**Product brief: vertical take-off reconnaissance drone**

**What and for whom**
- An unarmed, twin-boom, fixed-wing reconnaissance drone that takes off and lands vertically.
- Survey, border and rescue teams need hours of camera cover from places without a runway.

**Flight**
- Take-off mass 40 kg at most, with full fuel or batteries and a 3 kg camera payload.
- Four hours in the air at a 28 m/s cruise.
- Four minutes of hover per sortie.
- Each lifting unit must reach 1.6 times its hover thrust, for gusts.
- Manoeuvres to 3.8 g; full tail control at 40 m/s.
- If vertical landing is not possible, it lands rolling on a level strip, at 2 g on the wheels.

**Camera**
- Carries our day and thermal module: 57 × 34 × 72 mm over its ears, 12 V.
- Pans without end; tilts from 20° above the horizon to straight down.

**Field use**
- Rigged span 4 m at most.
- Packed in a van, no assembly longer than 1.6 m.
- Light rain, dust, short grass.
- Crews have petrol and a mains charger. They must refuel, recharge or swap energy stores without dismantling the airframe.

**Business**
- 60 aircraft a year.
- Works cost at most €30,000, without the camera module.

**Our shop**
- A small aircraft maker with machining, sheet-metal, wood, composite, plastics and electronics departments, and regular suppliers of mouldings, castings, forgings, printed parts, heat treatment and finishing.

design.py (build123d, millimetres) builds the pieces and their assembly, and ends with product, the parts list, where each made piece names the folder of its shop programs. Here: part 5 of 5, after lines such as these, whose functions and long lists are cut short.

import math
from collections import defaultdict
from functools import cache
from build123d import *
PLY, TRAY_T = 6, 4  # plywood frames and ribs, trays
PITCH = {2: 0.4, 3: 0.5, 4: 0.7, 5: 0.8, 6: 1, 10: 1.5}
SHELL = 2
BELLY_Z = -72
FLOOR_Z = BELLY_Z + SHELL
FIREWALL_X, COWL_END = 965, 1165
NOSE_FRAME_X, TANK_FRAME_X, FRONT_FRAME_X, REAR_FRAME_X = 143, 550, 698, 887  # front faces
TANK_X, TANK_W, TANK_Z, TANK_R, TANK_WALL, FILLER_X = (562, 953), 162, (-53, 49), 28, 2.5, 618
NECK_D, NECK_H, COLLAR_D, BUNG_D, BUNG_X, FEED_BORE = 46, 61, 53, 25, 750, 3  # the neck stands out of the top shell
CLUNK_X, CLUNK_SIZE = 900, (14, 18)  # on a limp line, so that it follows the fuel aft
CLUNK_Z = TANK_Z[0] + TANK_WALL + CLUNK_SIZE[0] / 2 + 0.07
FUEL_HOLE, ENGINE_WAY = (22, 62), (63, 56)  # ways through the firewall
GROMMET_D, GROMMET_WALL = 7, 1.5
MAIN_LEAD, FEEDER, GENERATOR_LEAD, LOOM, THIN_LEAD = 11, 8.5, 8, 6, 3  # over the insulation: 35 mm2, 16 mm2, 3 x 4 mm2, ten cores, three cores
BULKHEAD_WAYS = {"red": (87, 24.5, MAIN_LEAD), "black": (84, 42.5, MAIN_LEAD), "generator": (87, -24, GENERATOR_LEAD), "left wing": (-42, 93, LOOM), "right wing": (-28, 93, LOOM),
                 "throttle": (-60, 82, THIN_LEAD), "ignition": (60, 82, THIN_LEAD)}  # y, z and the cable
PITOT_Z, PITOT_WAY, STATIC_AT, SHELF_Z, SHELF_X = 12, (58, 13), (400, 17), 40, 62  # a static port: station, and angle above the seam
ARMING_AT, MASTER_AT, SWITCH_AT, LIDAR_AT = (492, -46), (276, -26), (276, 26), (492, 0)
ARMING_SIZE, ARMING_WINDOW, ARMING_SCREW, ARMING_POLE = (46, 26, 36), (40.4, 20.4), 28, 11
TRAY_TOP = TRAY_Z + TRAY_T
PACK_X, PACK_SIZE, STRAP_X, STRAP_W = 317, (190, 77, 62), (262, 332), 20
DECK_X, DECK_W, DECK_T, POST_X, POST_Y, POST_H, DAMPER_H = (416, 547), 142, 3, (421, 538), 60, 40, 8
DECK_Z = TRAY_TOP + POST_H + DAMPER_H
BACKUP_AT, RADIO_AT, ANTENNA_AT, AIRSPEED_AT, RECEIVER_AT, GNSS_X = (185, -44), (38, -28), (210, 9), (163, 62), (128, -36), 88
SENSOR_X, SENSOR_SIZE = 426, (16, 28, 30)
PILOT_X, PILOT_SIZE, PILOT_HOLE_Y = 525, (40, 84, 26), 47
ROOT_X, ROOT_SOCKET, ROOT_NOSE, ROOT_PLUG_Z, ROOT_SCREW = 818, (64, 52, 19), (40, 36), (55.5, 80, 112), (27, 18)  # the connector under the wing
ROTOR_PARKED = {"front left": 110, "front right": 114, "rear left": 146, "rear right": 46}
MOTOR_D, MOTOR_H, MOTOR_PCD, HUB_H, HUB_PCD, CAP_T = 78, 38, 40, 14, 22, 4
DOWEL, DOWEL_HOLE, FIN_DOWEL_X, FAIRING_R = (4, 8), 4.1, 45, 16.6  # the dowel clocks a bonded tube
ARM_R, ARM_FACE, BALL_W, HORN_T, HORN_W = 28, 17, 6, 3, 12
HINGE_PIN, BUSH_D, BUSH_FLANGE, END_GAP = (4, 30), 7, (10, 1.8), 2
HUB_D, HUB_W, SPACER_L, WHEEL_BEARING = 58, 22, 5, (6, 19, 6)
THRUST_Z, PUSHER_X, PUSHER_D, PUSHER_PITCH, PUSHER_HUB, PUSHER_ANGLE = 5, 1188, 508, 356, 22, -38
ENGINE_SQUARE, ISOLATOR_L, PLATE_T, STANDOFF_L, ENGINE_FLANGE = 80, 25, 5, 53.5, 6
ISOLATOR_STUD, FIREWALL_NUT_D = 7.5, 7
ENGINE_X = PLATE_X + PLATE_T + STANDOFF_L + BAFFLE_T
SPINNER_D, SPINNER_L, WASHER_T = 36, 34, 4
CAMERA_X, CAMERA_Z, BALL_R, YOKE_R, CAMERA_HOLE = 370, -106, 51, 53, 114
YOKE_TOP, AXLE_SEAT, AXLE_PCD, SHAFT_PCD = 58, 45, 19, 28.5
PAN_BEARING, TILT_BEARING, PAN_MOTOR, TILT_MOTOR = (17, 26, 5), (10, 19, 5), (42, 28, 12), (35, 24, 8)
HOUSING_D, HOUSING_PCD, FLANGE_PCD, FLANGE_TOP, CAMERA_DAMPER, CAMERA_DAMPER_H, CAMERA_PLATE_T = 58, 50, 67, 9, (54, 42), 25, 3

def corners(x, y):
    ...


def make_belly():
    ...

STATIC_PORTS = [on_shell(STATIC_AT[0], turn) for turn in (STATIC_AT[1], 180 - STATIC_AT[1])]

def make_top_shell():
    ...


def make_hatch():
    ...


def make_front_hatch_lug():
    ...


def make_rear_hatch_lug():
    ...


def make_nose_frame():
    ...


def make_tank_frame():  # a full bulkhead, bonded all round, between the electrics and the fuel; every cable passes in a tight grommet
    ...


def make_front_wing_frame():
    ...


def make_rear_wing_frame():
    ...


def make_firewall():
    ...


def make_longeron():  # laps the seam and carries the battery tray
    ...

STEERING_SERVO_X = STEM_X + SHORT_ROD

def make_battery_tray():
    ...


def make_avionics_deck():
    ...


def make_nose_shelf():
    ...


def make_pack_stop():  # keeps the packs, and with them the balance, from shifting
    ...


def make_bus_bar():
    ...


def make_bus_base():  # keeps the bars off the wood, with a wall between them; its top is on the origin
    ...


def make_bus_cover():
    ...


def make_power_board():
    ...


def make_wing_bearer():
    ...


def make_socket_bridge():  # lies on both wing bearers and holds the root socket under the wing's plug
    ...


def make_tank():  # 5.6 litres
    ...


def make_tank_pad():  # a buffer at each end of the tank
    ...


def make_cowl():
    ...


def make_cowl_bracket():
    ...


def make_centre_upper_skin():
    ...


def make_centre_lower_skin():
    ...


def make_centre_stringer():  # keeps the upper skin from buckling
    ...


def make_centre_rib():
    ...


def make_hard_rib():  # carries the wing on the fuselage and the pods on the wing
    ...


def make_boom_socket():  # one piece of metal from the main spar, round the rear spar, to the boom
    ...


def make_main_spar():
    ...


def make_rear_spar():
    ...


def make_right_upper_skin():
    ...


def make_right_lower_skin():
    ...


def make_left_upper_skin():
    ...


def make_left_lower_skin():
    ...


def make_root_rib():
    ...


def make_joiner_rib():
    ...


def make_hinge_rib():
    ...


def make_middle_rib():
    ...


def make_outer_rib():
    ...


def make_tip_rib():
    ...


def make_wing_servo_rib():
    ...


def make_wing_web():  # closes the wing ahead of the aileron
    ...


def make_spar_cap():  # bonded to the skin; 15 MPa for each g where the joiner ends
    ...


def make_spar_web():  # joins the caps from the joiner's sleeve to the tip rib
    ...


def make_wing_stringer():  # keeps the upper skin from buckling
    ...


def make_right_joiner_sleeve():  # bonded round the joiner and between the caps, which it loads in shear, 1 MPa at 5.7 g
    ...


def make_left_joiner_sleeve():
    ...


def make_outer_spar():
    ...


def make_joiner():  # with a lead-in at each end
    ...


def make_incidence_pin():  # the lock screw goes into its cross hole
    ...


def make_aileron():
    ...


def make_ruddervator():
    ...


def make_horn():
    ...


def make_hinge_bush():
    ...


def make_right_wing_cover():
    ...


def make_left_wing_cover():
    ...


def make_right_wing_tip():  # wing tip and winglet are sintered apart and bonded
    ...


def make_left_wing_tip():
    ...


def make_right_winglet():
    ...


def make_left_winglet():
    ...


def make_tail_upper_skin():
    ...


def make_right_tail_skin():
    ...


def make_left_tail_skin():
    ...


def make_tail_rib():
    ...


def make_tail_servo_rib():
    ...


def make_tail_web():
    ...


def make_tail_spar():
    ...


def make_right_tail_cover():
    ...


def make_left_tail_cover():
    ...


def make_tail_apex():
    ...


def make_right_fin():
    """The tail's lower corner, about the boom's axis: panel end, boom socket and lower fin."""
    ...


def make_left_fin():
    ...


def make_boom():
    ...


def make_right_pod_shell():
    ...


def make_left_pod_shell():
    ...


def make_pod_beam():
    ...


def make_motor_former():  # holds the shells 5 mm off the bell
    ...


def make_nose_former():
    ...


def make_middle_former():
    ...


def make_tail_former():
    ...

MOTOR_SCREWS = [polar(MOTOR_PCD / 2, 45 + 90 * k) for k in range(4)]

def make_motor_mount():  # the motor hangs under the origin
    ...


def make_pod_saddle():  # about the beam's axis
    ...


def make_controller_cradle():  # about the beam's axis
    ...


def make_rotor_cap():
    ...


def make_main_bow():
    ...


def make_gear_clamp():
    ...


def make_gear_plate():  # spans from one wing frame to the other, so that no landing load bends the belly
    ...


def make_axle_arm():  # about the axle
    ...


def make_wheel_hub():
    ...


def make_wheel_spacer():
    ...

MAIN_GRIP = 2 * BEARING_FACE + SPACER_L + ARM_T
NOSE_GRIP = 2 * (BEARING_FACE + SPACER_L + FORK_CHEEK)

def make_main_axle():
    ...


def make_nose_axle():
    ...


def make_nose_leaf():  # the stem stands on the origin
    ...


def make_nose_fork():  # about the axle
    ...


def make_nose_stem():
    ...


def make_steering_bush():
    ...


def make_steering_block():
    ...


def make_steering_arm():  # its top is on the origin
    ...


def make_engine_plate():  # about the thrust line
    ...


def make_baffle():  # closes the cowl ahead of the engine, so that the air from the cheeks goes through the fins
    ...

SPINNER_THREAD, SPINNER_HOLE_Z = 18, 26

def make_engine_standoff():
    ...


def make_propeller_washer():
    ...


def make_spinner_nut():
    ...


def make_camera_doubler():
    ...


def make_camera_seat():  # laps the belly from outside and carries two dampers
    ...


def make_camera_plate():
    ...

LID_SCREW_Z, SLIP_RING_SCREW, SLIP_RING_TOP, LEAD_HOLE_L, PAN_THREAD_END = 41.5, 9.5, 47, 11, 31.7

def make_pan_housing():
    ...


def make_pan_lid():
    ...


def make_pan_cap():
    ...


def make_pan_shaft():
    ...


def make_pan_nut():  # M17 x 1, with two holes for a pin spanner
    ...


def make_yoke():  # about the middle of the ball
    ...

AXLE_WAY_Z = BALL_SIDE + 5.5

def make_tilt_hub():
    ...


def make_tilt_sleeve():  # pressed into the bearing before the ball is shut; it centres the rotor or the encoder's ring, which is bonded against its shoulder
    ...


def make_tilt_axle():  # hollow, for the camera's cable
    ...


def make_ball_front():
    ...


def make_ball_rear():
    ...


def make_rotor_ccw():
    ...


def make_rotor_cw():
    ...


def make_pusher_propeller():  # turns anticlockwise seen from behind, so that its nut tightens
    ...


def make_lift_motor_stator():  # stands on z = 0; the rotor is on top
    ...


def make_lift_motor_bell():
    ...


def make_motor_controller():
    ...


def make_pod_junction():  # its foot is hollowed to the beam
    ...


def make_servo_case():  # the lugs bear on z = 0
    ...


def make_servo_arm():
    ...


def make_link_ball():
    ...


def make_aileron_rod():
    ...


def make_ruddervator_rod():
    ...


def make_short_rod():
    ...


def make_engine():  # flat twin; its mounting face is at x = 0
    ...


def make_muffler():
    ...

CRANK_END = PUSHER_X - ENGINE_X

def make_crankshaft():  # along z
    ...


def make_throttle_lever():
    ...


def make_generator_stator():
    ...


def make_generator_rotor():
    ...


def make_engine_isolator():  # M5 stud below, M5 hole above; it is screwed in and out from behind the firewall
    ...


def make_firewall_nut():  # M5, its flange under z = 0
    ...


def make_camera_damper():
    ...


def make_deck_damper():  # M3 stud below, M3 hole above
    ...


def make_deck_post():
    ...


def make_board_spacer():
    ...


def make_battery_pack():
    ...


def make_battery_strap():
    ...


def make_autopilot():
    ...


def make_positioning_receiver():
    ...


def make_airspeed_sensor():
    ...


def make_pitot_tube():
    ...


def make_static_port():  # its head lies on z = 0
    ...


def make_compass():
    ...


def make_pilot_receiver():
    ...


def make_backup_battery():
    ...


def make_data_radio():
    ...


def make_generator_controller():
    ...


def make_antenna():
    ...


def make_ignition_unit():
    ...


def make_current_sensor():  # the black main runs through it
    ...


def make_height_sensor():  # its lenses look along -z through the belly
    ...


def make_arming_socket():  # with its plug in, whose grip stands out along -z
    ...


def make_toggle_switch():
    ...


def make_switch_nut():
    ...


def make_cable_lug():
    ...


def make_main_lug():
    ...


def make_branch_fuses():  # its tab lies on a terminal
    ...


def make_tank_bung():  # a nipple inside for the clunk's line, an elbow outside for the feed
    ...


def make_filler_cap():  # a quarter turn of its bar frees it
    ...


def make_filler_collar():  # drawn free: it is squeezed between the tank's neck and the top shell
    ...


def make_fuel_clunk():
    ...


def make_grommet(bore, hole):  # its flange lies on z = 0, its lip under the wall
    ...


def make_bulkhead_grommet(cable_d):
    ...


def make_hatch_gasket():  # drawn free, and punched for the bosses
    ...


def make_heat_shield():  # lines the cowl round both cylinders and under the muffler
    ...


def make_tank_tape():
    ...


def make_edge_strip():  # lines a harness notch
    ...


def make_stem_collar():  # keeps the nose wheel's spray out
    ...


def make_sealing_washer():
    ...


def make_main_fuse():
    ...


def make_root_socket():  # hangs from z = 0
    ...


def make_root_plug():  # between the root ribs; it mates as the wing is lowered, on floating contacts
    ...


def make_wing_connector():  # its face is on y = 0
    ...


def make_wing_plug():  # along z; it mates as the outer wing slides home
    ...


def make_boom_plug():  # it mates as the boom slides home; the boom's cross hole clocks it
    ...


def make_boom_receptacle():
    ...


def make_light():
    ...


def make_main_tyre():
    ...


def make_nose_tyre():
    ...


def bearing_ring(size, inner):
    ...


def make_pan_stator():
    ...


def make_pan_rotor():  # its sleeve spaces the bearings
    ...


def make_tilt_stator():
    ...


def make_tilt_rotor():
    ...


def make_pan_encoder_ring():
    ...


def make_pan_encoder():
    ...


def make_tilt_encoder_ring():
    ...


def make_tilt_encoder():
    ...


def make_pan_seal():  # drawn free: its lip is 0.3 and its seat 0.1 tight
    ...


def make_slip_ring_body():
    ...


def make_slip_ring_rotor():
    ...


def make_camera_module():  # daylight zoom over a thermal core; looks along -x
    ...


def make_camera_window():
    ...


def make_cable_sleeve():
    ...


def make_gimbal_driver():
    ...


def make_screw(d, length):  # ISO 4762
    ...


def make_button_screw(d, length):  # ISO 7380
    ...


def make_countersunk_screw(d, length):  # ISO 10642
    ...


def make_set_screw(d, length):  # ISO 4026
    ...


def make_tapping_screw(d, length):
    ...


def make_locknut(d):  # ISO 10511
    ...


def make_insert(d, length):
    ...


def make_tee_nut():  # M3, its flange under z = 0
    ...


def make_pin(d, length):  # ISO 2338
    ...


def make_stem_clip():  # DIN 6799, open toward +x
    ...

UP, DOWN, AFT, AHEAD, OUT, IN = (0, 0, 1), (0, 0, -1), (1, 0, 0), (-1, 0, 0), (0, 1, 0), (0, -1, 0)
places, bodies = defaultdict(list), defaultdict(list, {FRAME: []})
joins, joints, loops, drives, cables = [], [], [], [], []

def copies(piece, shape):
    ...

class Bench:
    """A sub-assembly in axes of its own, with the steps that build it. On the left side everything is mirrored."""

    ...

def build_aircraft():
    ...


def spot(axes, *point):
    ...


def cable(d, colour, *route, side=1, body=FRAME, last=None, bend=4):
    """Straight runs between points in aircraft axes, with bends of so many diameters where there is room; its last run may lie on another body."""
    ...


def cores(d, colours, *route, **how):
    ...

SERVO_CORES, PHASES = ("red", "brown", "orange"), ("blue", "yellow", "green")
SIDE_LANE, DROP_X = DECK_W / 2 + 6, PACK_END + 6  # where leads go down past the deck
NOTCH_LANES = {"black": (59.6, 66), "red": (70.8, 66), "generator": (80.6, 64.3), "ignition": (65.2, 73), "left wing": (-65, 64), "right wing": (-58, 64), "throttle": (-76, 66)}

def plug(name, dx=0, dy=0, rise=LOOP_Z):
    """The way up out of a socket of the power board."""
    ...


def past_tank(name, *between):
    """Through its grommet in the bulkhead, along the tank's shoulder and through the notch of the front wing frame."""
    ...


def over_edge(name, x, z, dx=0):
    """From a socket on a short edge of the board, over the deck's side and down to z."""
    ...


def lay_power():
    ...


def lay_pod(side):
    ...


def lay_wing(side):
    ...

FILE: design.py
def lay_avionics():
    pilot_z, radio, on_shelf = DECK_Z + DECK_T + 7, TANK_FRAME_X - 16, SHELF_Z + TRAY_T + 6

    def forward(name, y, z, dy=0):
        """From a socket on the board's front edge down between deck and packs."""
        foot, top = plug(name, dy=dy, rise=80)
        return [foot, top, (DROP_X, y + dy, top[2]), (DROP_X, y + dy, z)]

    def from_pilot(dx, hand):
        return [(PILOT_X + dx, hand * PILOT_SIZE[1] / 2, pilot_z), (PILOT_X + dx, hand * SIDE_LANE, pilot_z)]

    foot, top = plug("autopilot", rise=98)
    cable(4, "grey", foot, top, (PILOT_X, 0, top[2]), (PILOT_X, 0, DECK_Z + DECK_T + PILOT_SIZE[2]))
    for colour, shift in (("red", 2.5), ("black", -2.5)):
        x = BACKUP_AT[0] + 8 - shift
        cable(2.5, colour, *forward("backup", 46, -8, shift), (x, 48 + shift, -8), (x, 48 + shift, 46), (x, BACKUP_AT[1], 46), (x, BACKUP_AT[1], TRAY_TOP + 22))
    cores(3, SERVO_CORES, *forward("steering", -29, -6), (395, -38, -6), (300, -38, -6), (250, 0, -12), (STEERING_SERVO_X + 30, 0, -12))
    for name, (x, y), lane, z in (("master", MASTER_AT, -19, -16), ("switch", SWITCH_AT, -10, -24)):
        cable(2.5, "black", *forward(name, lane, z), (DROP_X, 1.7 * y, z), (x + 50, 1.7 * y, z), (x, y, z), (x, y, BELLY_Z + 12))
    cores(2.5, SERVO_CORES, *forward("camera", 32, -3), (CAMERA_X + 26, 8, -3), (CAMERA_X + 16, 3, 3), (CAMERA_X + 8, 2, 3), (CAMERA_X + 2, 2, CAMERA_Z + YOKE_TOP + SLIP_RING_TOP))
    cable(3, "grey", *over_edge("radio", 480, -14), (500, -62, -14), (radio, -62, -14))
    for side in (-1, 1):
        y, x = 2 * side - 65, ANTENNA_AT[0] + 20 - 10 * side
        cable(2, "black", (radio, y, -40), (310, y, -40), (250, y + 10, -50), (x, side * ANTENNA_AT[1], -55), (x, side * ANTENNA_AT[1], FLOOR_Z + 3))
    cable(2, "grey", *from_pilot(-16, -1), (486, -SIDE_LANE + 4, 30), (486, -SIDE_LANE + 8, -6), (LIDAR_AT[0], -60, -24), (LIDAR_AT[0], -10, -28), (LIDAR_AT[0], -10, FLOOR_Z + 14))
    cable(2, "grey", *from_pilot(-12, -1), (PILOT_X - 12, -SIDE_LANE, 45), (SENSOR_X, 6, 45), (SENSOR_X, 6, TRAY_TOP + SENSOR_SIZE[2]))
    for k, end in enumerate(([(185, -60, 54), (160, -6, on_shelf), (GNSS_X + 25, 0, on_shelf)], [(175, -62, on_shelf), (160, RECEIVER_AT[1], on_shelf), (RECEIVER_AT[0] + 12, RECEIVER_AT[1], on_shelf)])):
        cable(2.5, "grey", *from_pilot(8 + 4 * k, -1), (500, -82, 66 - 4 * k), (440, -83, 45 - 4 * k), (215, -83, 45 - 4 * k), *end)  # positioning, pilot's receiver
    (x, y), top = AIRSPEED_AT, TRAY_TOP + 10
    cable(2.5, "grey", *from_pilot(8, 1), (500, 82, 66), (440, 83, 44), (215, 83, 44), (x, y, 40), (x, y, top))
    cable(3, "clear", (22, 0, PITOT_Z), (45, 0, PITOT_Z), (120, *PITOT_WAY), (x - 9, *PITOT_WAY))
    tee = (PACK_X - PACK_SIZE[0] / 2 - 8, y + 6, 31)
    for port, hand in zip(STATIC_PORTS, (1, -1)):  # the static hoses meet in a tee, so that side slip cancels
        cable(3, "clear", spot(port, 0, 0, -7), spot(port, 0, 0, -17), (tee[0], hand * 82, tee[2]), tee)
    cable(3, "clear", tee, (tee[0] - 12, *tee[1:]), (x + 22, tee[1], top - 5), (x + 9, tee[1], top - 5))


def lay_engine():
    (y, z), aft = ENGINE_WAY, REAR_FRAME_X + PLY + 10
    foot, top = plug("throttle", rise=BULKHEAD_WAYS["throttle"][1])
    cores(2.6, SERVO_CORES, foot, top, *past_tank("throttle", (640, -74, 72)), (aft, *NOTCH_LANES["throttle"]), (FIREWALL_X - 20, -y, z), (FIREWALL_X + 13, -y, z), (FIREWALL_X + 13, -y, THRUST_Z + 10))
    foot, top = plug("ignition", rise=BULKHEAD_WAYS["ignition"][1])
    cable(THIN_LEAD, "red", foot, top, *past_tank("ignition", (640, 62, 78)), (840, *NOTCH_LANES["ignition"]), (aft, 60, 68), (FIREWALL_X - 20, y - 3, z + 3.5), (FIREWALL_X + 12, y - 3, z + 3.5),
          (FIREWALL_X + 12, y - 8, 31))
    lane, low, _ = BULKHEAD_WAYS["generator"]
    cable(GENERATOR_LEAD, "black", (TANK_FRAME_X - 20, 37, -30), (500, 37, -30), (500, lane, low), *past_tank("generator", (610, lane, -8), (655, 90, 42)), (840, 80, 64), (aft, 72, 64.3),
          (FIREWALL_X - 24, y + 1.5, z - 1.5), (990, y + 1.5, z - 1.5), (1035, 28, 63), (ENGINE_X + 30, 6, 62), (ENGINE_X + 70, 0, THRUST_Z + 34), (ENGINE_X + 90, 0, THRUST_Z + 29), bend=3)
    unit = FIREWALL_X + 19
    cable(4, "black", (unit, 76, 14), (1005, 76, 14), (1040, 88, THRUST_Z), (ENGINE_X + 48, 88, THRUST_Z))
    cable(4, "black", (unit, 66, -16), (1036, 66, -16), (1036, -88, -16), (1064, -88, THRUST_Z), (ENGINE_X + 36, -88, THRUST_Z))
    cable(2, "white", (unit, 60, THRUST_Z), (1040, 54, THRUST_Z), (ENGINE_X + 14, 46, THRUST_Z), (ENGINE_X + 14, 28, THRUST_Z))  # timing pick-up
    elbow = TANK_Z[1] + 6
    cable(5, "yellow", (CLUNK_X, 0, CLUNK_Z), (BUNG_X + 50, 0, CLUNK_Z), (BUNG_X, 0, CLUNK_Z + 30), (BUNG_X, 0, TANK_Z[1] - 20), bend=8)
    cable(5, "yellow", (BUNG_X, -14, elbow), (BUNG_X, -50, elbow), (840, -58, elbow), (872, -60, 63), (922, -60, 63), (936, *FUEL_HOLE), (1010, *FUEL_HOLE), (1042, 30, 35), (1042, 30, 8), (1042, 13, 8))


def lay_camera():
    def camera(*route):
        return [Vector(point) + (CAMERA_X, 0, CAMERA_Z) for point in route]

    pan, tilt, top, cheek = "camera pan", "camera tilt", YOKE_TOP, AXLE_WAY_Z
    cores(2, SERVO_CORES, *camera((0, 0, top + 10), (0, 0, top - 1.5), (0, cheek + 1, top - 1.5), (0, cheek + 1, -1), (-1, 18.2, 0), (25, 18.2, 0), (25, 11, 0)), body=pan, last=tilt, bend=6)
    for side in (1, -1):  # tilt motor, tilt encoder
        cores(1.8, PHASES if side > 0 else SERVO_CORES, *camera((24, side * 11, -12), (24, side * 18.5, -12), (12, side * 18.5, -8), (10, side * (22 - 2 * side), -8)), body=tilt)
    cores(2, PHASES, *camera((21, 0, top + 12), (40, 0, top + 12), (40, -4, top + 50), (12, -4, top + 50), (6, -4, top + SLIP_RING_TOP)))
    cable(1.5, "white", *camera((-16, 0, top + 42.5), (-16, 0, top + 50), (-6, 0, top + 50), (-2, 0, top + SLIP_RING_TOP)))


def lay_cables():
    lay_power()
    for side in (1, -1):
        lay_pod(side)
        lay_wing(side)
    lay_avionics()
    lay_engine()
    lay_camera()


# ================================================================ the product
GREY = "#6f7779 paint"
FORMED, SINTERED, SINTERED_RAW, CEDAR, PLYWOOD = ("PC-ABS", GREY), ("PA12", GREY), ("PA12", "dark grey plastic"), ("cedar", GREY), ("plywood", "plywood")
ALLOY, BLACK_ALLOY, HARD_ALLOY = ("aluminium 6061-T6", "aluminium"), ("aluminium 6061-T6", "black paint"), ("aluminium 7075-T6", "aluminium")
GREY_ALLOY = "aluminium 6061-T6", GREY
PLATED = "alloy steel 42CrMo4", "zinc steel"
LIFT_MOTOR = "lift motor, brushless outrunner 78 x 38, 180 rpm/V, 44 V 135 A, with Hall position sensor"
ENGINE_UNIT = "two-stroke petrol motor, flat twin 60 cm3, 4.8 kW, with carburettor and muffler"
GENERATOR = "ring starter-generator with clamp collars, 52 V 300 W, 7 N m at 120 A for cranking"
SERVO, PUSHROD = "digital servo 40 x 20, 7.4 V 3 A, 3 N m, steel gears, with arm", "M3 pushrod with two ball links"
PAN_DRIVE, TILT_DRIVE = "frameless gimbal motor 42 x 12, 12 V 1.5 A", "frameless gimbal motor 35 x 8, 12 V 1 A"
SLIP_RING = "capsule slip ring 12.5 mm, 12 ways, 2 A"


def made(name, material, finish, **more):
    return name, {"folder": name.lower().replace(" ", "_"), "material": material, "finish": finish, **more}


def bought(name, sold_as, finish, grams, **more):
    return name, {"bought": sold_as, "finish": finish, "grams": grams, **more}


def standard(name, sold_as):
    return name, {"bought": sold_as}


def thread(male, d, start, end, pitch=None):
    return {"male": male, "d": d, "pitch": pitch or PITCH[d], "from": list(start), "to": list(end)}


def bobbin_threads(d, length, depth):
    return [thread(False, d, (0, 0, 0), (0, 0, depth)), thread(False, d, (0, 0, length), (0, 0, length - depth))]


BUSH_THREAD = [thread(True, 6, (0, 0, 5), (0, 0, -SHELL), 0.75)]
ARM_THREAD = [thread(False, 3, (ARM_R, 0, ARM_FACE), (ARM_R, 0, ARM_FACE - 4))]


def flight(lift=0, pusher=0, roll=0, pitch=0, yaw=0, **others):
    return {**{f"{corner} rotor": 360 * lift for corner in ROTOR_PARKED}, "pusher": 360 * pusher, "right aileron": roll, "left aileron": roll,
            "right ruddervator": pitch + yaw, "left ruddervator": yaw - pitch, **{name.replace("_", " "): value for name, value in others.items()}}


if __name__ == "__main__":
    order = build_aircraft()
    lay_cables()
    assembly = Compound(children=[
        *copies("Belly", make_belly()),  # Belly
        *copies("Top shell", make_top_shell()),  # Top shell
        *copies("Hatch", make_hatch()),  # Hatch
        *copies("Centre upper skin", make_centre_upper_skin()),  # Centre upper skin
        *copies("Centre lower skin", make_centre_lower_skin()),  # Centre lower skin
        *copies("Right upper skin", make_right_upper_skin()),  # Right upper skin
        *copies("Right lower skin", make_right_lower_skin()),  # Right lower skin
        *copies("Left upper skin", make_left_upper_skin()),  # Left upper skin
        *copies("Left lower skin", make_left_lower_skin()),  # Left lower skin
        *copies("Tail upper skin", make_tail_upper_skin()),  # Tail upper skin
        *copies("Right tail skin", make_right_tail_skin()),  # Right tail skin
        *copies("Left tail skin", make_left_tail_skin()),  # Left tail skin
        *copies("Right pod shell", make_right_pod_shell()),  # Right pod shell
        *copies("Left pod shell", make_left_pod_shell()),  # Left pod shell
        *copies("Cowl", make_cowl()),  # Cowl
        *copies("Boom socket", make_boom_socket()),  # Boom socket
        *copies("Right wing tip", make_right_wing_tip()),  # Right wing tip
        *copies("Left wing tip", make_left_wing_tip()),  # Left wing tip
        *copies("Right winglet", make_right_winglet()),  # Right winglet
        *copies("Left winglet", make_left_winglet()),  # Left winglet
        *copies("Tail apex", make_tail_apex()),  # Tail apex
        *copies("Right fin", make_right_fin()),  # Right fin
        *copies("Left fin", make_left_fin()),  # Left fin
        *copies("Right wing cover", make_right_wing_cover()),  # Right wing cover
        *copies("Left wing cover", make_left_wing_cover()),  # Left wing cover
        *copies("Right tail cover", make_right_tail_cover()),  # Right tail cover
        *copies("Left tail cover", make_left_tail_cover()),  # Left tail cover
        *copies("Yoke", make_yoke()),  # Yoke
        *copies("Ball front", make_ball_front()),  # Ball front
        *copies("Ball rear", make_ball_rear()),  # Ball rear
        *copies("Front hatch lug", make_front_hatch_lug()),  # Front hatch lug
        *copies("Rear hatch lug", make_rear_hatch_lug()),  # Rear hatch lug
        *copies("Nose former", make_nose_former()),  # Nose former
        *copies("Middle former", make_middle_former()),  # Middle former
        *copies("Tail former", make_tail_former()),  # Tail former
        *copies("Motor former", make_motor_former()),  # Motor former
        *copies("Right joiner sleeve", make_right_joiner_sleeve()),  # Right joiner sleeve
        *copies("Left joiner sleeve", make_left_joiner_sleeve()),  # Left joiner sleeve
        *copies("Bus base", make_bus_base()),  # Bus base
        *copies("Bus cover", make_bus_cover()),  # Bus cover
        *copies("Nose frame", make_nose_frame()),  # Nose frame
        *copies("Tank frame", make_tank_frame()),  # Tank frame
        *copies("Pack stop", make_pack_stop()),  # Pack stop
        *copies("Longeron", make_longeron()),  # Longeron
        *copies("Battery tray", make_battery_tray()),  # Battery tray
        *copies("Avionics deck", make_avionics_deck()),  # Avionics deck
        *copies("Nose shelf", make_nose_shelf()),  # Nose shelf
        *copies("Camera doubler", make_camera_doubler()),  # Camera doubler
        *copies("Centre rib", make_centre_rib()),  # Centre rib
        *copies("Root rib", make_root_rib()),  # Root rib
        *copies("Joiner rib", make_joiner_rib()),  # Joiner rib
        *copies("Hinge rib", make_hinge_rib()),  # Hinge rib
        *copies("Outer rib", make_outer_rib()),  # Outer rib
        *copies("Tip rib", make_tip_rib()),  # Tip rib
        *copies("Wing web", make_wing_web()),  # Wing web
        *copies("Middle rib", make_middle_rib()),  # Middle rib
        *copies("Spar web", make_spar_web()),  # Spar web
        *copies("Wing stringer", make_wing_stringer()),  # Wing stringer
        *copies("Centre stringer", make_centre_stringer()),  # Centre stringer
        *copies("Tail rib", make_tail_rib()),  # Tail rib
        *copies("Tail web", make_tail_web()),  # Tail web
        *copies("Aileron", make_aileron()),  # Aileron
        *copies("Ruddervator", make_ruddervator()),  # Ruddervator
        *copies("Wing bearer", make_wing_bearer()),  # Wing bearer
        *copies("Cowl bracket", make_cowl_bracket()),  # Cowl bracket
        *copies("Hard rib", make_hard_rib()),  # Hard rib
        *copies("Wing servo rib", make_wing_servo_rib()),  # Wing servo rib
        *copies("Tail servo rib", make_tail_servo_rib()),  # Tail servo rib
        *copies("Horn", make_horn()),  # Horn
        *copies("Incidence pin", make_incidence_pin()),  # Incidence pin
        *copies("Motor mount", make_motor_mount()),  # Motor mount
        *copies("Pod saddle", make_pod_saddle()),  # Pod saddle
        *copies("Controller cradle", make_controller_cradle()),  # Controller cradle
        *copies("Gear plate", make_gear_plate()),  # Gear plate
        *copies("Wheel hub", make_wheel_hub()),  # Wheel hub
        *copies("Wheel spacer", make_wheel_spacer()),  # Wheel spacer
        *copies("Steering block", make_steering_block()),  # Steering block
        *copies("Steering arm", make_steering_arm()),  # Steering arm
        *copies("Engine plate", make_engine_plate()),  # Engine plate
        *copies("Engine standoff", make_engine_standoff()),  # Engine standoff
        *copies("Propeller washer", make_propeller_washer()),  # Propeller washer
        *copies("Camera plate", make_camera_plate()),  # Camera plate
        *copies("Camera seat", make_camera_seat()),  # Camera seat
        *copies("Pan housing", make_pan_housing()),  # Pan housing
        *copies("Pan lid", make_pan_lid()),  # Pan lid
        *copies("Pan cap", make_pan_cap()),  # Pan cap
        *copies("Pan shaft", make_pan_shaft()),  # Pan shaft
        *copies("Pan nut", make_pan_nut()),  # Pan nut
        *copies("Tilt hub", make_tilt_hub()),  # Tilt hub
        *copies("Tilt axle", make_tilt_axle()),  # Tilt axle
        *copies("Tilt sleeve", make_tilt_sleeve()),  # Tilt sleeve
        *copies("Socket bridge", make_socket_bridge()),  # Socket bridge
        *copies("Baffle", make_baffle()),  # Baffle
        *copies("Rotor cap", make_rotor_cap()),  # Rotor cap
        *copies("Gear clamp", make_gear_clamp()),  # Gear clamp
        *copies("Axle arm", make_axle_arm()),  # Axle arm
        *copies("Nose fork", make_nose_fork()),  # Nose fork
        *copies("Spinner nut", make_spinner_nut()),  # Spinner nut
        *copies("Front wing frame", make_front_wing_frame()),  # Front wing frame
        *copies("Rear wing frame", make_rear_wing_frame()),  # Rear wing frame
        *copies("Main spar", make_main_spar()),  # Main spar
        *copies("Rear spar", make_rear_spar()),  # Rear spar
        *copies("Outer spar", make_outer_spar()),  # Outer spar
        *copies("Spar cap", make_spar_cap()),  # Spar cap
        *copies("Joiner", make_joiner()),  # Joiner
        *copies("Tail spar", make_tail_spar()),  # Tail spar
        *copies("Pod beam", make_pod_beam()),  # Pod beam
        *copies("Main axle", make_main_axle()),  # Main axle
        *copies("Nose axle", make_nose_axle()),  # Nose axle
        *copies("Boom", make_boom()),  # Boom
        *copies("Hinge bush", make_hinge_bush()),  # Hinge bush
        *copies("Steering bush", make_steering_bush()),  # Steering bush
        *copies("Firewall", make_firewall()),  # Firewall
        *copies("Tank", make_tank()),  # Tank
        *copies("Tank pad", make_tank_pad()),  # Tank pad
        *copies("Bus bar", make_bus_bar()),  # Bus bar
        *copies("Power board", make_power_board()),  # Power board
        *copies("Main bow", make_main_bow()),  # Main bow
        *copies("Nose leaf", make_nose_leaf()),  # Nose leaf
        *copies("Nose stem", make_nose_stem()),  # Nose stem
        *copies("Lift motor stator", make_lift_motor_stator()),  # Lift motor stator
        *copies("Lift motor bell", make_lift_motor_bell()),  # Lift motor bell
        *copies("Rotor CW", make_rotor_cw()),  # Rotor CW
        *copies("Rotor CCW", make_rotor_ccw()),  # Rotor CCW
        *copies("Motor controller", make_motor_controller()),  # Motor controller
        *copies("Pod junction", make_pod_junction()),  # Pod junction
        *copies("Engine", make_engine()),  # Engine
        *copies("Muffler", make_muffler()),  # Muffler
        *copies("Crankshaft", make_crankshaft()),  # Crankshaft
        *copies("Throttle lever", make_throttle_lever()),  # Throttle lever
        *copies("Generator stator", make_generator_stator()),  # Generator stator
        *copies("Generator rotor", make_generator_rotor()),  # Generator rotor
        *copies("Pusher propeller", make_pusher_propeller()),  # Pusher propeller
        *copies("Ignition unit", make_ignition_unit()),  # Ignition unit
        *copies("Engine isolator", make_engine_isolator()),  # Engine isolator
        *copies("Firewall nut", make_firewall_nut()),  # Firewall nut
        *copies("Camera damper", make_camera_damper()),  # Camera damper
        *copies("Deck damper", make_deck_damper()),  # Deck damper
        *copies("Deck post", make_deck_post()),  # Deck post
        *copies("Board spacer", make_board_spacer()),  # Board spacer
        *copies("Tee nut", make_tee_nut()),  # Tee nut
        *copies("Servo case", make_servo_case()),  # Servo case
        *copies("Servo arm", make_servo_arm()),  # Servo arm
        *copies("Link ball", make_link_ball()),  # Link ball
        *copies("Aileron rod", make_aileron_rod()),  # Aileron rod
        *copies("Ruddervator rod", make_ruddervator_rod()),  # Ruddervator rod
        *copies("Short rod", make_short_rod()),  # Short rod
        *copies("Main tyre", make_main_tyre()),  # Main tyre
        *copies("Nose tyre", make_nose_tyre()),  # Nose tyre
        *copies("Battery pack", make_battery_pack()),  # Battery pack
        *copies("Battery strap", make_battery_strap()),  # Battery strap
        *copies("Backup battery", make_backup_battery()),  # Backup battery
        *copies("Arming socket", make_arming_socket()),  # Arming socket
        *copies("Ignition switch", make_toggle_switch()),  # Ignition switch
        *copies("Master switch", make_toggle_switch()),  # Master switch
        *copies("Switch nut", make_switch_nut()),  # Switch nut
        *copies("Current sensor", make_current_sensor()),  # Current sensor
        *copies("Cable lug", make_cable_lug()),  # Cable lug
        *copies("Main lug", make_main_lug()),  # Main lug
        *copies("Branch fuses", make_branch_fuses()),  # Branch fuses
        *copies("Autopilot", make_autopilot()),  # Autopilot
        *copies("Positioning receiver", make_positioning_receiver()),  # Positioning receiver
        *copies("Airspeed sensor", make_airspeed_sensor()),  # Airspeed sensor
        *copies("Pitot tube", make_pitot_tube()),  # Pitot tube
        *copies("Static port", make_static_port()),  # Static port
        *copies("Compass", make_compass()),  # Compass
        *copies("Height sensor", make_height_sensor()),  # Height sensor
        *copies("Pilot receiver", make_pilot_receiver()),  # Pilot receiver
        *copies("Data radio", make_data_radio()),  # Data radio
        *copies("Antenna", make_antenna()),  # Antenna
        *copies("Generator controller", make_generator_controller()),  # Generator controller
        *copies("Tank bung", make_tank_bung()),  # Tank bung
        *copies("Fuel clunk", make_fuel_clunk()),  # Fuel clunk
        *copies("Filler cap", make_filler_cap()),  # Filler cap
        *copies("Filler collar", make_filler_collar()),  # Filler collar
        *copies("Hatch gasket", make_hatch_gasket()),  # Hatch gasket
        *copies("Rib grommet", make_grommet(5.2, GROMMET_D)),  # Rib grommet
        *copies("Main grommet", make_bulkhead_grommet(MAIN_LEAD)),  # Main grommet
        *copies("Generator grommet", make_bulkhead_grommet(GENERATOR_LEAD)),  # Generator grommet
        *copies("Loom grommet", make_bulkhead_grommet(LOOM)),  # Loom grommet
        *copies("Lead grommet", make_bulkhead_grommet(THIN_LEAD)),  # Lead grommet
        *copies("Heat shield", make_heat_shield()),  # Heat shield
        *copies("Cable sleeve", make_cable_sleeve()),  # Cable sleeve
        *copies("Tank tape", make_tank_tape()),  # Tank tape
        *copies("Edge strip", make_edge_strip()),  # Edge strip
        *copies("Stem collar", make_stem_collar()),  # Stem collar
        *copies("Sealing washer", make_sealing_washer()),  # Sealing washer
        *copies("Main fuse", make_main_fuse()),  # Main fuse
        *copies("Wing connector", make_wing_connector()),  # Wing connector
        *copies("Wing plug", make_wing_plug()),  # Wing plug
        *copies("Root socket", make_root_socket()),  # Root socket
        *copies("Root plug", make_root_plug()),  # Root plug
        *copies("Boom plug", make_boom_plug()),  # Boom plug
        *copies("Boom receptacle", make_boom_receptacle()),  # Boom receptacle
        *copies("Red light", make_light()),  # Red light
        *copies("Green light", make_light()),  # Green light
        *copies("White light", make_light()),  # White light
        *copies("Pan stator", make_pan_stator()),  # Pan stator
        *copies("Pan rotor", make_pan_rotor()),  # Pan rotor
        *copies("Tilt stator", make_tilt_stator()),  # Tilt stator
        *copies("Tilt rotor", make_tilt_rotor()),  # Tilt rotor
        *copies("Pan encoder", make_pan_encoder()),  # Pan encoder
        *copies("Pan encoder ring", make_pan_encoder_ring()),  # Pan encoder ring
        *copies("Tilt encoder", make_tilt_encoder()),  # Tilt encoder
        *copies("Tilt encoder ring", make_tilt_encoder_ring()),  # Tilt encoder ring
        *copies("Pan seal", make_pan_seal()),  # Pan seal
        *copies("Slip ring body", make_slip_ring_body()),  # Slip ring body
        *copies("Slip ring rotor", make_slip_ring_rotor()),  # Slip ring rotor
        *copies("Camera module", make_camera_module()),  # Camera module
        *copies("Camera window", make_camera_window()),  # Camera window
        *copies("Gimbal driver", make_gimbal_driver()),  # Gimbal driver
        *copies("Bearing 626 inner", bearing_ring(WHEEL_BEARING, inner=True)),  # Bearing 626 inner
        *copies("Bearing 626 outer", bearing_ring(WHEEL_BEARING, inner=False)),  # Bearing 626 outer
        *copies("Bearing 6800 inner", bearing_ring(TILT_BEARING, inner=True)),  # Bearing 6800 inner
        *copies("Bearing 6800 outer", bearing_ring(TILT_BEARING, inner=False)),  # Bearing 6800 outer
        *copies("Bearing 6803 inner", bearing_ring(PAN_BEARING, inner=True)),  # Bearing 6803 inner
        *copies("Bearing 6803 outer", bearing_ring(PAN_BEARING, inner=False)),  # Bearing 6803 outer
        *copies("Button screw M3x10", make_button_screw(3, 10)),  # Button screw M3x10
        *copies("Button screw M3x8", make_button_screw(3, 8)),  # Button screw M3x8
        *copies("Button screw M4x10", make_button_screw(4, 10)),  # Button screw M4x10
        *copies("Button screw M4x12", make_button_screw(4, 12)),  # Button screw M4x12
        *copies("Button screw M4x16", make_button_screw(4, 16)),  # Button screw M4x16
        *copies("Button screw M5x8", make_button_screw(5, 8)),  # Button screw M5x8
        *copies("Button screw M6x8", make_button_screw(6, 8)),  # Button screw M6x8
        *copies("Countersunk screw M3x8", make_countersunk_screw(3, 8)),  # Countersunk screw M3x8
        *copies("Hinge pin", make_pin(*HINGE_PIN)),  # Hinge pin
        *copies("Dowel pin", make_pin(*DOWEL)),  # Dowel pin

        *copies("Stem clip", make_stem_clip()),  # Stem clip
        *copies("Insert M3x4", make_insert(3, 4)),  # Insert M3x4
        *copies("Insert M3x6", make_insert(3, 6)),  # Insert M3x6
        *copies("Locknut M3", make_locknut(3)),  # Locknut M3
        *copies("Locknut M4", make_locknut(4)),  # Locknut M4
        *copies("Locknut M6", make_locknut(6)),  # Locknut M6
        *copies("Screw M2x4", make_screw(2, 4)),  # Screw M2x4
        *copies("Screw M3x10", make_screw(3, 10)),  # Screw M3x10
        *copies("Screw M3x12", make_screw(3, 12)),  # Screw M3x12
        *copies("Screw M3x16", make_screw(3, 16)),  # Screw M3x16
        *copies("Screw M3x20", make_screw(3, 20)),  # Screw M3x20
        *copies("Screw M3x6", make_screw(3, 6)),  # Screw M3x6
        *copies("Screw M3x8", make_screw(3, 8)),  # Screw M3x8
        *copies("Screw M4x12", make_screw(4, 12)),  # Screw M4x12
        *copies("Screw M4x16", make_screw(4, 16)),  # Screw M4x16
        *copies("Screw M4x25", make_screw(4, 25)),  # Screw M4x25
        *copies("Screw M4x35", make_screw(4, 35)),  # Screw M4x35
        *copies("Screw M4x45", make_screw(4, 45)),  # Screw M4x45
        *copies("Screw M5x75", make_screw(5, 75)),  # Screw M5x75
        *copies("Screw M6x16", make_screw(6, 16)),  # Screw M6x16
        *copies("Screw M6x25", make_screw(6, 25)),  # Screw M6x25
        *copies("Screw M6x50", make_screw(6, 50)),  # Screw M6x50
        *copies("Set screw M4x6", make_set_screw(4, 6)),  # Set screw M4x6
        *copies("Tapping screw", make_tapping_screw(2.2, 9.5)),  # Tapping screw
    ])
    aircraft = Bench("aircraft")
    product = {
        "name": "Twin-boom VTOL reconnaissance aircraft",
        "yearly": 60,
        "pieces": dict([
            made("Belly", *FORMED),
            made("Top shell", *FORMED),
            made("Hatch", *FORMED),
            made("Centre upper skin", *FORMED),
            made("Centre lower skin", *FORMED),
            made("Right upper skin", *FORMED),
            made("Right lower skin", *FORMED),
            made("Left upper skin", *FORMED),
            made("Left lower skin", *FORMED),
            made("Tail upper skin", *FORMED),
            made("Right tail skin", *FORMED),
            made("Left tail skin", *FORMED),
            made("Right pod shell", *FORMED),
            made("Left pod shell", *FORMED),
            made("Cowl", *SINTERED),
            made("Boom socket", *GREY_ALLOY),
            made("Right wing tip", *SINTERED),
            made("Left wing tip", *SINTERED),
            made("Right winglet", *SINTERED),
            made("Left winglet", *SINTERED),
            made("Tail apex", *SINTERED),
            made("Right fin", *SINTERED),
            made("Left fin", *SINTERED),
            made("Right wing cover", *SINTERED),
            made("Left wing cover", *SINTERED),
            made("Right tail cover", *SINTERED),
            made("Left tail cover", *SINTERED),
            made("Yoke", *SINTERED),
            made("Ball front", *SINTERED),
            made("Ball rear", *SINTERED),
            made("Front hatch lug", *SINTERED_RAW),
            made("Rear hatch lug", *SINTERED_RAW),
            made("Nose former", *SINTERED_RAW),
            made("Middle former", *SINTERED_RAW),
            made("Tail former", *SINTERED_RAW),
            made("Motor former", *SINTERED_RAW),
            made("Right joiner sleeve", *SINTERED_RAW),
            made("Left joiner sleeve", *SINTERED_RAW),
            made("Bus base", *SINTERED_RAW),
            made("Bus cover", *SINTERED_RAW),
            made("Nose frame", *PLYWOOD),
            made("Tank frame", *PLYWOOD),
            made("Pack stop", *PLYWOOD),
            made("Longeron", *PLYWOOD),
            made("Battery tray", *PLYWOOD),
            made("Avionics deck", *PLYWOOD),
            made("Nose shelf", *PLYWOOD),
            made("Camera doubler", *PLYWOOD),
            made("Centre rib", *PLYWOOD),
            made("Root rib", *PLYWOOD),
            made("Joiner rib", *PLYWOOD),
            made("Hinge rib", *PLYWOOD),
            made("Outer rib", *PLYWOOD),
            made("Tip rib", *PLYWOOD),
            made("Wing web", *PLYWOOD),
            made("Middle rib", *PLYWOOD),
            made("Spar web", *PLYWOOD),
            made("Wing stringer", *PLYWOOD),
            made("Centre stringer", *PLYWOOD),
            made("Tail rib", *PLYWOOD),
            made("Tail web", *PLYWOOD),
            made("Aileron", *CEDAR),
            made("Ruddervator", *CEDAR),
            made("Wing bearer", *ALLOY),
            made("Cowl bracket", *ALLOY),
            made("Hard rib", *ALLOY),
            made("Wing servo rib", *ALLOY),
            made("Tail servo rib", *ALLOY),
            made("Horn", *ALLOY),
            made("Incidence pin", *ALLOY),
            made("Motor mount", *ALLOY),
            made("Pod saddle", *ALLOY),
            made("Controller cradle", *ALLOY),
            made("Gear plate", *ALLOY),
            made("Wheel hub", *ALLOY),
            made("Wheel spacer", *ALLOY),
            made("Steering block", *ALLOY),
            made("Steering arm", *ALLOY),
            made("Engine plate", *ALLOY),
            made("Engine standoff", *ALLOY),
            made("Propeller washer", *ALLOY),
            made("Camera plate", *ALLOY),
            made("Camera seat", *GREY_ALLOY),
            made("Pan housing", *ALLOY),
            made("Pan lid", *ALLOY),
            made("Pan cap", *ALLOY),
            made("Pan shaft", *ALLOY, threads=[thread(True, 17, (0, 0, 39), (0, 0, PAN_THREAD_END), 1)]),
            made("Pan nut", *ALLOY, threads=[thread(False, 17, (0, 0, 33), (0, 0, 38), 1)]),
            made("Tilt hub", *ALLOY),
            made("Tilt axle", *ALLOY),
            made("Tilt sleeve", *ALLOY),
            made("Socket bridge", *ALLOY),
            made("Baffle", *ALLOY),
            made("Rotor cap", *BLACK_ALLOY),
            made("Gear clamp", *BLACK_ALLOY),
            made("Axle arm", *BLACK_ALLOY),
            made("Nose fork", *BLACK_ALLOY),
            made("Spinner nut", *BLACK_ALLOY, threads=[thread(False, 10, (0, 0, 0), (0, 0, SPINNER_THREAD - 3))]),
            made("Front wing frame", *HARD_ALLOY),
            made("Rear wing frame", *HARD_ALLOY),
            made("Main spar", *HARD_ALLOY),
            made("Rear spar", *HARD_ALLOY),
            made("Outer spar", *HARD_ALLOY),
            made("Spar cap", *HARD_ALLOY),
            made("Joiner", *HARD_ALLOY),
            made("Tail spar", *HARD_ALLOY),
            made("Pod beam", *HARD_ALLOY),
            made("Main axle", *PLATED, threads=[thread(True, 6, (0, 0, MAIN_GRIP + 9), (0, 0, MAIN_GRIP - 1))]),
            made("Nose axle", *PLATED, threads=[thread(True, 6, (0, 0, NOSE_GRIP + 9), (0, 0, NOSE_GRIP - 1))]),
            made("Boom", "aluminium 7075-T6", "black paint"),
            made("Hinge bush", "brass C360", "brass"),
            made("Steering bush", "acetal (POM)", "white plastic"),
            made("Firewall", "phenolic laminate", "brown plastic"),
            made("Tank", "HDPE", "white plastic"),
            made("Tank pad", "foam", "black foam"),
            made("Bus bar", "copper", "tin"),
            made("Power board", "FR4", "green plastic"),
            made("Main bow", "aluminium 7075-T6", GREY),
            made("Nose leaf", "aluminium 7075-T6", "aluminium"),
            made("Nose stem", "alloy steel 42CrMo4", "blackened steel"),
            bought("Lift motor stator", LIFT_MOTOR, "copper", 380, threads=[thread(False, 4, (*at, 0), (*at, 7)) for at in MOTOR_SCREWS]),
            bought("Lift motor bell", LIFT_MOTOR, "black paint", 260, threads=[thread(False, 4, (x, 0, MOTOR_H), (x, 0, MOTOR_H - 8.5)) for x in (-HUB_PCD / 2, HUB_PCD / 2)]),
            bought("Rotor CW", "carbon propeller 25 x 8, clockwise", "black plastic", 95),
            bought("Rotor CCW", "carbon propeller 25 x 8, anticlockwise", "black plastic", 95),
            bought("Motor controller", "motor controller 12S 150 A with rotor parking, CAN, potted in a finned case (IP55)", "black paint", 160),
            bought("Pod junction", "tube-mounted junction with keyed 300 A power and CAN plugs and two slow 150 A fuses", "yellow plastic", 110),
            bought("Engine", ENGINE_UNIT, "dark grey paint", 1500),
            bought("Muffler", ENGINE_UNIT, "blackened steel", 220),
            bought("Crankshaft", ENGINE_UNIT, "steel", 450, threads=[thread(True, 10, (0, 0, CRANK_END + PUSHER_HUB + WASHER_T + SPINNER_THREAD - 5), (0, 0, CRANK_END + PUSHER_HUB))]),
            bought("Throttle lever", ENGINE_UNIT, "brass", 12, threads=ARM_THREAD),
            bought("Generator stator", GENERATOR, "copper", 260),
            bought("Generator rotor", GENERATOR, "blackened steel", 300),
            bought("Pusher propeller", "pusher propeller 20 x 14, lacquered beech", "#d8d6cf paint", 130),
            bought("Ignition unit", "twin-cylinder electronic ignition 7.4 V 1 A", "aluminium", 150),
            bought("Engine isolator", "rubber mount 20 x 25, M5 stud and hole", "black rubber", 22,
                   threads=[thread(True, 5, (0, 0, 0), (0, 0, -ISOLATOR_STUD)), thread(False, 5, (0, 0, ISOLATOR_L), (0, 0, ISOLATOR_L - 10))]),
            bought("Firewall nut", "flanged press-in nut M5, knurled", "zinc steel", 2, threads=[thread(False, 5, (0, 0, -1.5), (0, 0, 5.5))]),
            bought("Camera damper", "rubber mount 15 x 25, M4 both ends", "black rubber", 10, threads=bobbin_threads(4, CAMERA_DAMPER_H, 8)),
            bought("Deck damper", "rubber mount 10 x 8, M3 stud and hole", "black rubber", 3, threads=[thread(True, 3, (0, 0, 0), (0, 0, -6)), thread(False, 3, (0, 0, DAMPER_H), (0, 0, 2))]),
            bought("Deck post", "hexagon spacer M3 x 40, aluminium", "aluminium", 2.5, threads=[thread(False, 3, (0, 0, 0), (0, 0, POST_H))]),
            bought("Board spacer", "nylon spacer 3.2 x 6 x 5", "white plastic", 0.2),
            bought("Tee nut", "tee nut M3 x 5", "zinc steel", 1, threads=[thread(False, 3, (0, 0, -1), (0, 0, 5))]),
            bought("Servo case", SERVO, "black plastic", 70),
            bought("Servo arm", SERVO, "aluminium", 8, threads=ARM_THREAD),
            bought("Link ball", PUSHROD, "brass", 1),
            bought("Aileron rod", PUSHROD, "steel", 10),
            bought("Ruddervator rod", PUSHROD, "steel", 8),
            bought("Short rod", PUSHROD, "steel", 6),
            bought("Main tyre", "rubber tyre 90 x 24", "black rubber", 75, material="rubber"),
            bought("Nose tyre", "rubber tyre 112 x 24", "black rubber", 130, material="rubber"),
            bought("Battery pack", "lithium polymer pack 6S 22.2 V 16 Ah 40C (640 A) with protection, thermistor and keyed 400 A plugs", "blue plastic", 2150),
            bought("Battery strap", "hook-and-loop strap 20 mm", "black fabric", 12, material="fabric", flexible=True),
            bought("Backup battery", "lithium polymer pack 4S 14.8 V 0.85 Ah 30C with protection, balancer, thermistor and XT30 plug", "blue plastic", 95),
            bought("Arming socket", "anti-spark arming socket 400 A (800 A for 10 s) with loop plug", "black plastic", 110, threads=[thread(False, 3, (x, 0, 0), (x, 0, 7)) for x in (-ARMING_SCREW, ARMING_SCREW)]),
            bought("Ignition switch", "sealed toggle switch 3 A, M6 bush", "black plastic", 6, threads=BUSH_THREAD),
            bought("Master switch", "sealed toggle switch 3 A with locking lever, M6 bush", "black plastic", 6, threads=BUSH_THREAD),
            bought("Switch nut", "panel nut M6 x 0.75", "blackened steel", 0.4, threads=[thread(False, 6, (0, 0, 0), (0, 0, 2), 0.75)]),
            bought("Current sensor", "through-hole Hall current sensor 600 A, 5 V", "black plastic", 25),
            bought("Cable lug", "crimped ring lug M5, 10 mm2", "tin", 6, material="copper"),
            bought("Main lug", "crimped ring lug M6, 35 mm2", "tin", 14, material="copper"),
            bought("Branch fuses", "terminal-mounted covered fuse holder 58 V, 15 A and 40 A", "black plastic", 22),
            bought("Autopilot", "autopilot 5 V 3 W, three inertial sensors, barometer, 14 outputs, two CAN ports", "orange plastic", 80),
            bought("Positioning receiver", "satellite receiver 5 V 0.5 W, CAN", "white plastic", 45),
            bought("Airspeed sensor", "digital differential airspeed sensor 5 V, two ports", "black plastic", 8),
            bought("Pitot tube", "pitot tube 4 x 34, total pressure only", "aluminium", 1),
            bought("Static port", "flush static port 10 mm with hose nipple", GREY, 0.5),
            bought("Compass", "magnetometer 5 V, CAN", "black plastic", 4),
            bought("Height sensor", "laser height sensor 5 V 0.6 W", "black plastic", 12),
            bought("Pilot receiver", "radio control receiver 5 V", "black plastic", 14),
            bought("Data radio", "telemetry and video radio 12 V 8 W", "aluminium", 85),
            bought("Antenna", "adhesive dipole antenna 2.4 GHz", "black plastic", 6),
            bought("Generator controller", "starter-generator controller, CAN: cranks from 44 V 40 A with 120 A a phase, gives 52 V 300 W", "black paint", 200),
            bought("Tank bung", "expanding fuel tank bung 25 mm, NBR, with nipple and elbow", "black rubber", 20, material="rubber NBR"),
            bought("Fuel clunk", "felt-covered fuel clunk 14 x 18", "brass", 14),
            bought("Filler cap", "expanding filler cap 25 mm, NBR, with a two-way breather valve", "dark grey rubber", 22, material="rubber NBR"),
            bought("Filler collar", "filler neck grommet 45 x 54 x 14, NBR", "dark grey rubber", 10, material="rubber NBR"),
            bought("Hatch gasket", "self-adhesive closed-cell EPDM foam tape 11 x 2", "black foam", 4, material="foam", flexible=True),
            bought("Rib grommet", "rubber grommet 7 x 5.2 x 6", "black rubber", 0.3, material="rubber"),
            bought("Main grommet", "rubber grommet 14 x 11 x 6, NBR", "black rubber", 0.7, material="rubber NBR"),
            bought("Generator grommet", "rubber grommet 11 x 8 x 6, NBR", "black rubber", 0.5, material="rubber NBR"),
            bought("Loom grommet", "rubber grommet 9 x 6 x 6, NBR", "black rubber", 0.4, material="rubber NBR"),
            bought("Lead grommet", "rubber grommet 6 x 3 x 6, NBR", "black rubber", 0.3, material="rubber NBR"),
            bought("Heat shield", "self-adhesive aluminised glass heat shield 0.8 mm", "aluminium", 45, flexible=True),
            bought("Cable sleeve", "silicone cable sleeve 5 x 4.4", "black rubber", 0.01, material="silicone"),
            bought("Tank tape", "closed-cell foam tape 6 x 2", "black foam", 0.8, material="foam"),
            bought("Edge strip", "rubber edge strip 6 x 1", "black rubber", 0.3, material="rubber"),
            bought("Stem collar", "closed-cell foam ring 12.6 x 26 x 10", "black foam", 0.5, material="foam"),
            bought("Sealing washer", "rubber washer 3 x 7 x 1.5, EPDM", "dark grey rubber", 0.05, material="rubber EPDM"),
            bought("Main fuse", "slow bolt-down fuse 400 A 58 V in a covered holder with keyed 400 A plugs", "black plastic", 120),
            bought("Wing connector", "keyed blind-mate socket, 12 ways, 5 A, floating contacts", "black plastic", 12),
            bought("Wing plug", "keyed blind-mate plug, 12 ways, 5 A", "black plastic", 12),
            bought("Root socket", "keyed blind-mate socket, two 400 A poles and 20 signal ways, floating contacts", "black plastic", 90,
                   threads=[thread(False, 3, (*at, 0), (*at, -8)) for at in corners(*ROOT_SCREW)]),
            bought("Root plug", "keyed blind-mate plug, two 400 A poles and 20 signal ways", "black plastic", 130),
            bought("Boom plug", "keyed round blind-mate plug, 6 ways, 5 A", "black plastic", 8),
            bought("Boom receptacle", "keyed round blind-mate receptacle, 6 ways, 5 A", "black plastic", 4),
            bought("Red light", "navigation light, red LED 12 V 1 W", "red plastic", 3),
            bought("Green light", "navigation light, green LED 12 V 1 W", "green plastic", 3),
            bought("White light", "strobe light, white LED 12 V 1 W", "white plastic", 3),
            bought("Pan stator", PAN_DRIVE, "copper", 55),
            bought("Pan rotor", PAN_DRIVE, "steel", 28),
            bought("Tilt stator", TILT_DRIVE, "copper", 28),
            bought("Tilt rotor", TILT_DRIVE, "steel", 13),
            bought("Pan encoder", "magnetic ring encoder 28 mm, 5 V", "green plastic", 4),
            bought("Pan encoder ring", "magnetic ring encoder 28 mm, 5 V", "blackened steel", 4),
            bought("Tilt encoder", "magnetic ring encoder 22 mm, 5 V", "green plastic", 4),
            bought("Tilt encoder ring", "magnetic ring encoder 22 mm, 5 V", "blackened steel", 5),
            bought("Pan seal", "shaft seal 36 x 44 x 4, NBR", "black rubber", 3, material="rubber NBR"),
            bought("Slip ring body", SLIP_RING, "black plastic", 8),
            bought("Slip ring rotor", SLIP_RING, "black plastic", 3),
            bought("Camera module", "daylight zoom and thermal camera module 12 V 5 W", "black paint", 190),
            bought("Camera window", "multispectral window 50 x 2", "clear", 16, material="glass"),
            bought("Gimbal driver", "two-axis gimbal motor driver with gyro, 12 V 3 A", "green plastic", 10),
            standard("Bearing 626 inner", "BEARING 626"),
            standard("Bearing 626 outer", "BEARING 626"),
            standard("Bearing 6800 inner", "BEARING 6800"),
            standard("Bearing 6800 outer", "BEARING 6800"),
            standard("Bearing 6803 inner", "BEARING 6803"),
            standard("Bearing 6803 outer", "BEARING 6803"),
            standard("Button screw M3x10", "ISO7380 M3x10"),
            standard("Button screw M3x8", "ISO7380 M3x8"),
            standard("Button screw M4x10", "ISO7380 M4x10"),
            standard("Button screw M4x12", "ISO7380 M4x12"),
            standard("Button screw M4x16", "ISO7380 M4x16"),
            standard("Button screw M5x8", "ISO7380 M5x8"),
            standard("Button screw M6x8", "ISO7380 M6x8"),
            standard("Countersunk screw M3x8", "ISO10642 M3x8"),
            standard("Hinge pin", "ISO2338 4x30"),
            standard("Dowel pin", "ISO2338 4x8"),
            standard("Stem clip", "DIN6799 8"),
            standard("Insert M3x4", "INSERT M3x4"),
            standard("Insert M3x6", "INSERT M3x6"),
            standard("Locknut M3", "ISO10511 M3"),
            standard("Locknut M4", "ISO10511 M4"),
            standard("Locknut M6", "ISO7040 M6"),
            standard("Screw M2x4", "ISO4762 M2x4"),
            standard("Screw M3x10", "ISO4762 M3x10"),
            standard("Screw M3x12", "ISO4762 M3x12"),
            standard("Screw M3x16", "ISO4762 M3x16"),
            standard("Screw M3x20", "ISO4762 M3x20"),
            standard("Screw M3x6", "ISO4762 M3x6"),
            standard("Screw M3x8", "ISO4762 M3x8"),
            standard("Screw M4x12", "ISO4762 M4x12"),
            standard("Screw M4x16", "ISO4762 M4x16"),
            standard("Screw M4x25", "ISO4762 M4x25"),
            standard("Screw M4x35", "ISO4762 M4x35"),
            standard("Screw M4x45", "ISO4762 M4x45"),
            standard("Screw M5x75", "ISO4762 M5x75"),
            standard("Screw M6x16", "ISO4762 M6x16"),
            standard("Screw M6x25", "ISO4762 M6x25"),
            standard("Screw M6x50", "ISO4762 M6x50"),
            standard("Set screw M4x6", "ISO4026 M4x6"),
            standard("Tapping screw", "TAPPING 2.2x9.5"),
        ]),
        "bodies": bodies, "joins": joins, "joints": joints, "loops": loops, "drives": drives, "order": order,
        # 44.4 V, 167 A in hover at 40 kg and 540 A for 10 s: two 640 A packs in series through a slow 400 A fuse, the 400 A arming plug (the stop for the rotors), current sensor and covered bus bars;
        #     35 mm2 to the root connector, a pair of 16 mm2 to each pod's 300 A junction, and through a slow 150 A fuse and 10 mm2 to each 150 A controller; three phases of 6 mm2 and a position lead
        #     from each to its motor. The rotors are parked electrically and have no brakes.
        # Two branches are fused on the plus bar: 40 A to the starter-generator's controller, which cranks on a CAN command with 7 N m, and 15 A to the power board.
        # The bus, the generator's 52 V and the 14.8 V backup pack feed the board, each through its own 15 A fuse and 12 A diode. The generator lies above a full battery, so it spares the packs,
        #     and cannot feed the rotors. A 16.5 V converter keeps the backup pack charged. The master switch turns all converters off.
        # 7.4 V, four converters of 5 A (7.5 A peak): right aileron and ruddervator; left aileron and ruddervator; steering; throttle and ignition. The ignition switch stops the engine.
        # 12 V, 5 A: radio, the five lights, and through the slip ring the gimbal driver with camera, both motors and both encoders.
        # 5 V, 5 A: autopilot, and from it positioning, airspeed, height and current sensors and the pilot's receiver; a compass in each outer wing. CAN reaches these, controllers, gimbal and radio.
        "cables": cables,
        "balances": True,
        "rolls": {"along": [-1, 0, 0], "wheels": [["nose wheel", "Nose tyre-1"], ["right wheel", "Main tyre-1"], ["left wheel", "Main tyre-2"]]},
        "tools": [{"on": "Camera plate-1", "at": aircraft.point((CAMERA_X, 0, CAMERA_Z)), "payload_kg": 3}],
        "show": [
            {"move": {"roll": 400, **flight(pusher=3, roll=20, pitch=25, steering=30, throttle=-25)}, "seconds": 1.2},
            {"move": flight(lift=4, pusher=5, roll=-20, pitch=-25, steering=-30, camera_tilt=-45), "seconds": 1.3, "steady": True},
            {"move": flight(lift=9, pusher=10, steering=0, throttle=37, camera_pan=120, camera_tilt=-90), "seconds": 1.3, "steady": True},
            {"move": flight(lift=10, pusher=16, roll=15, yaw=20, throttle=15, camera_pan=240, camera_tilt=-20), "seconds": 1.2, "steady": True},
            {"move": flight(lift=10, pusher=22, throttle=0, camera_pan=360, camera_tilt=0), "seconds": 1.2, "steady": True},
        ],
        "spec": {"size": [None, 3600, None], "grams": 31900, "volts": 44.4, "watts": 7400,
                 "flows": [{"of": "petrol", "bar": 0, "in": aircraft.point((FILLER_X, 0, TANK_Z[1] + NECK_H - 20)), "out": aircraft.point((BUNG_X, -12, TANK_Z[1] + 6)), "bore": 2}],
                 "loads": [{"on": "Lift motor bell-2", "newtons": 200, "way": aircraft.way(UP)},  # full thrust
                           {"on": "Main tyre-1", "newtons": 400, "way": UP},  # a landing at 2 g
                           {"on": "Wing servo rib-1", "newtons": 450, "way": aircraft.way(UP)},  # an outer wing's lift at 3.8 g
                           {"on": "Tail apex-1", "newtons": 124, "way": aircraft.way(DOWN)}]},  # full ruddervators at 40 m/s
    }
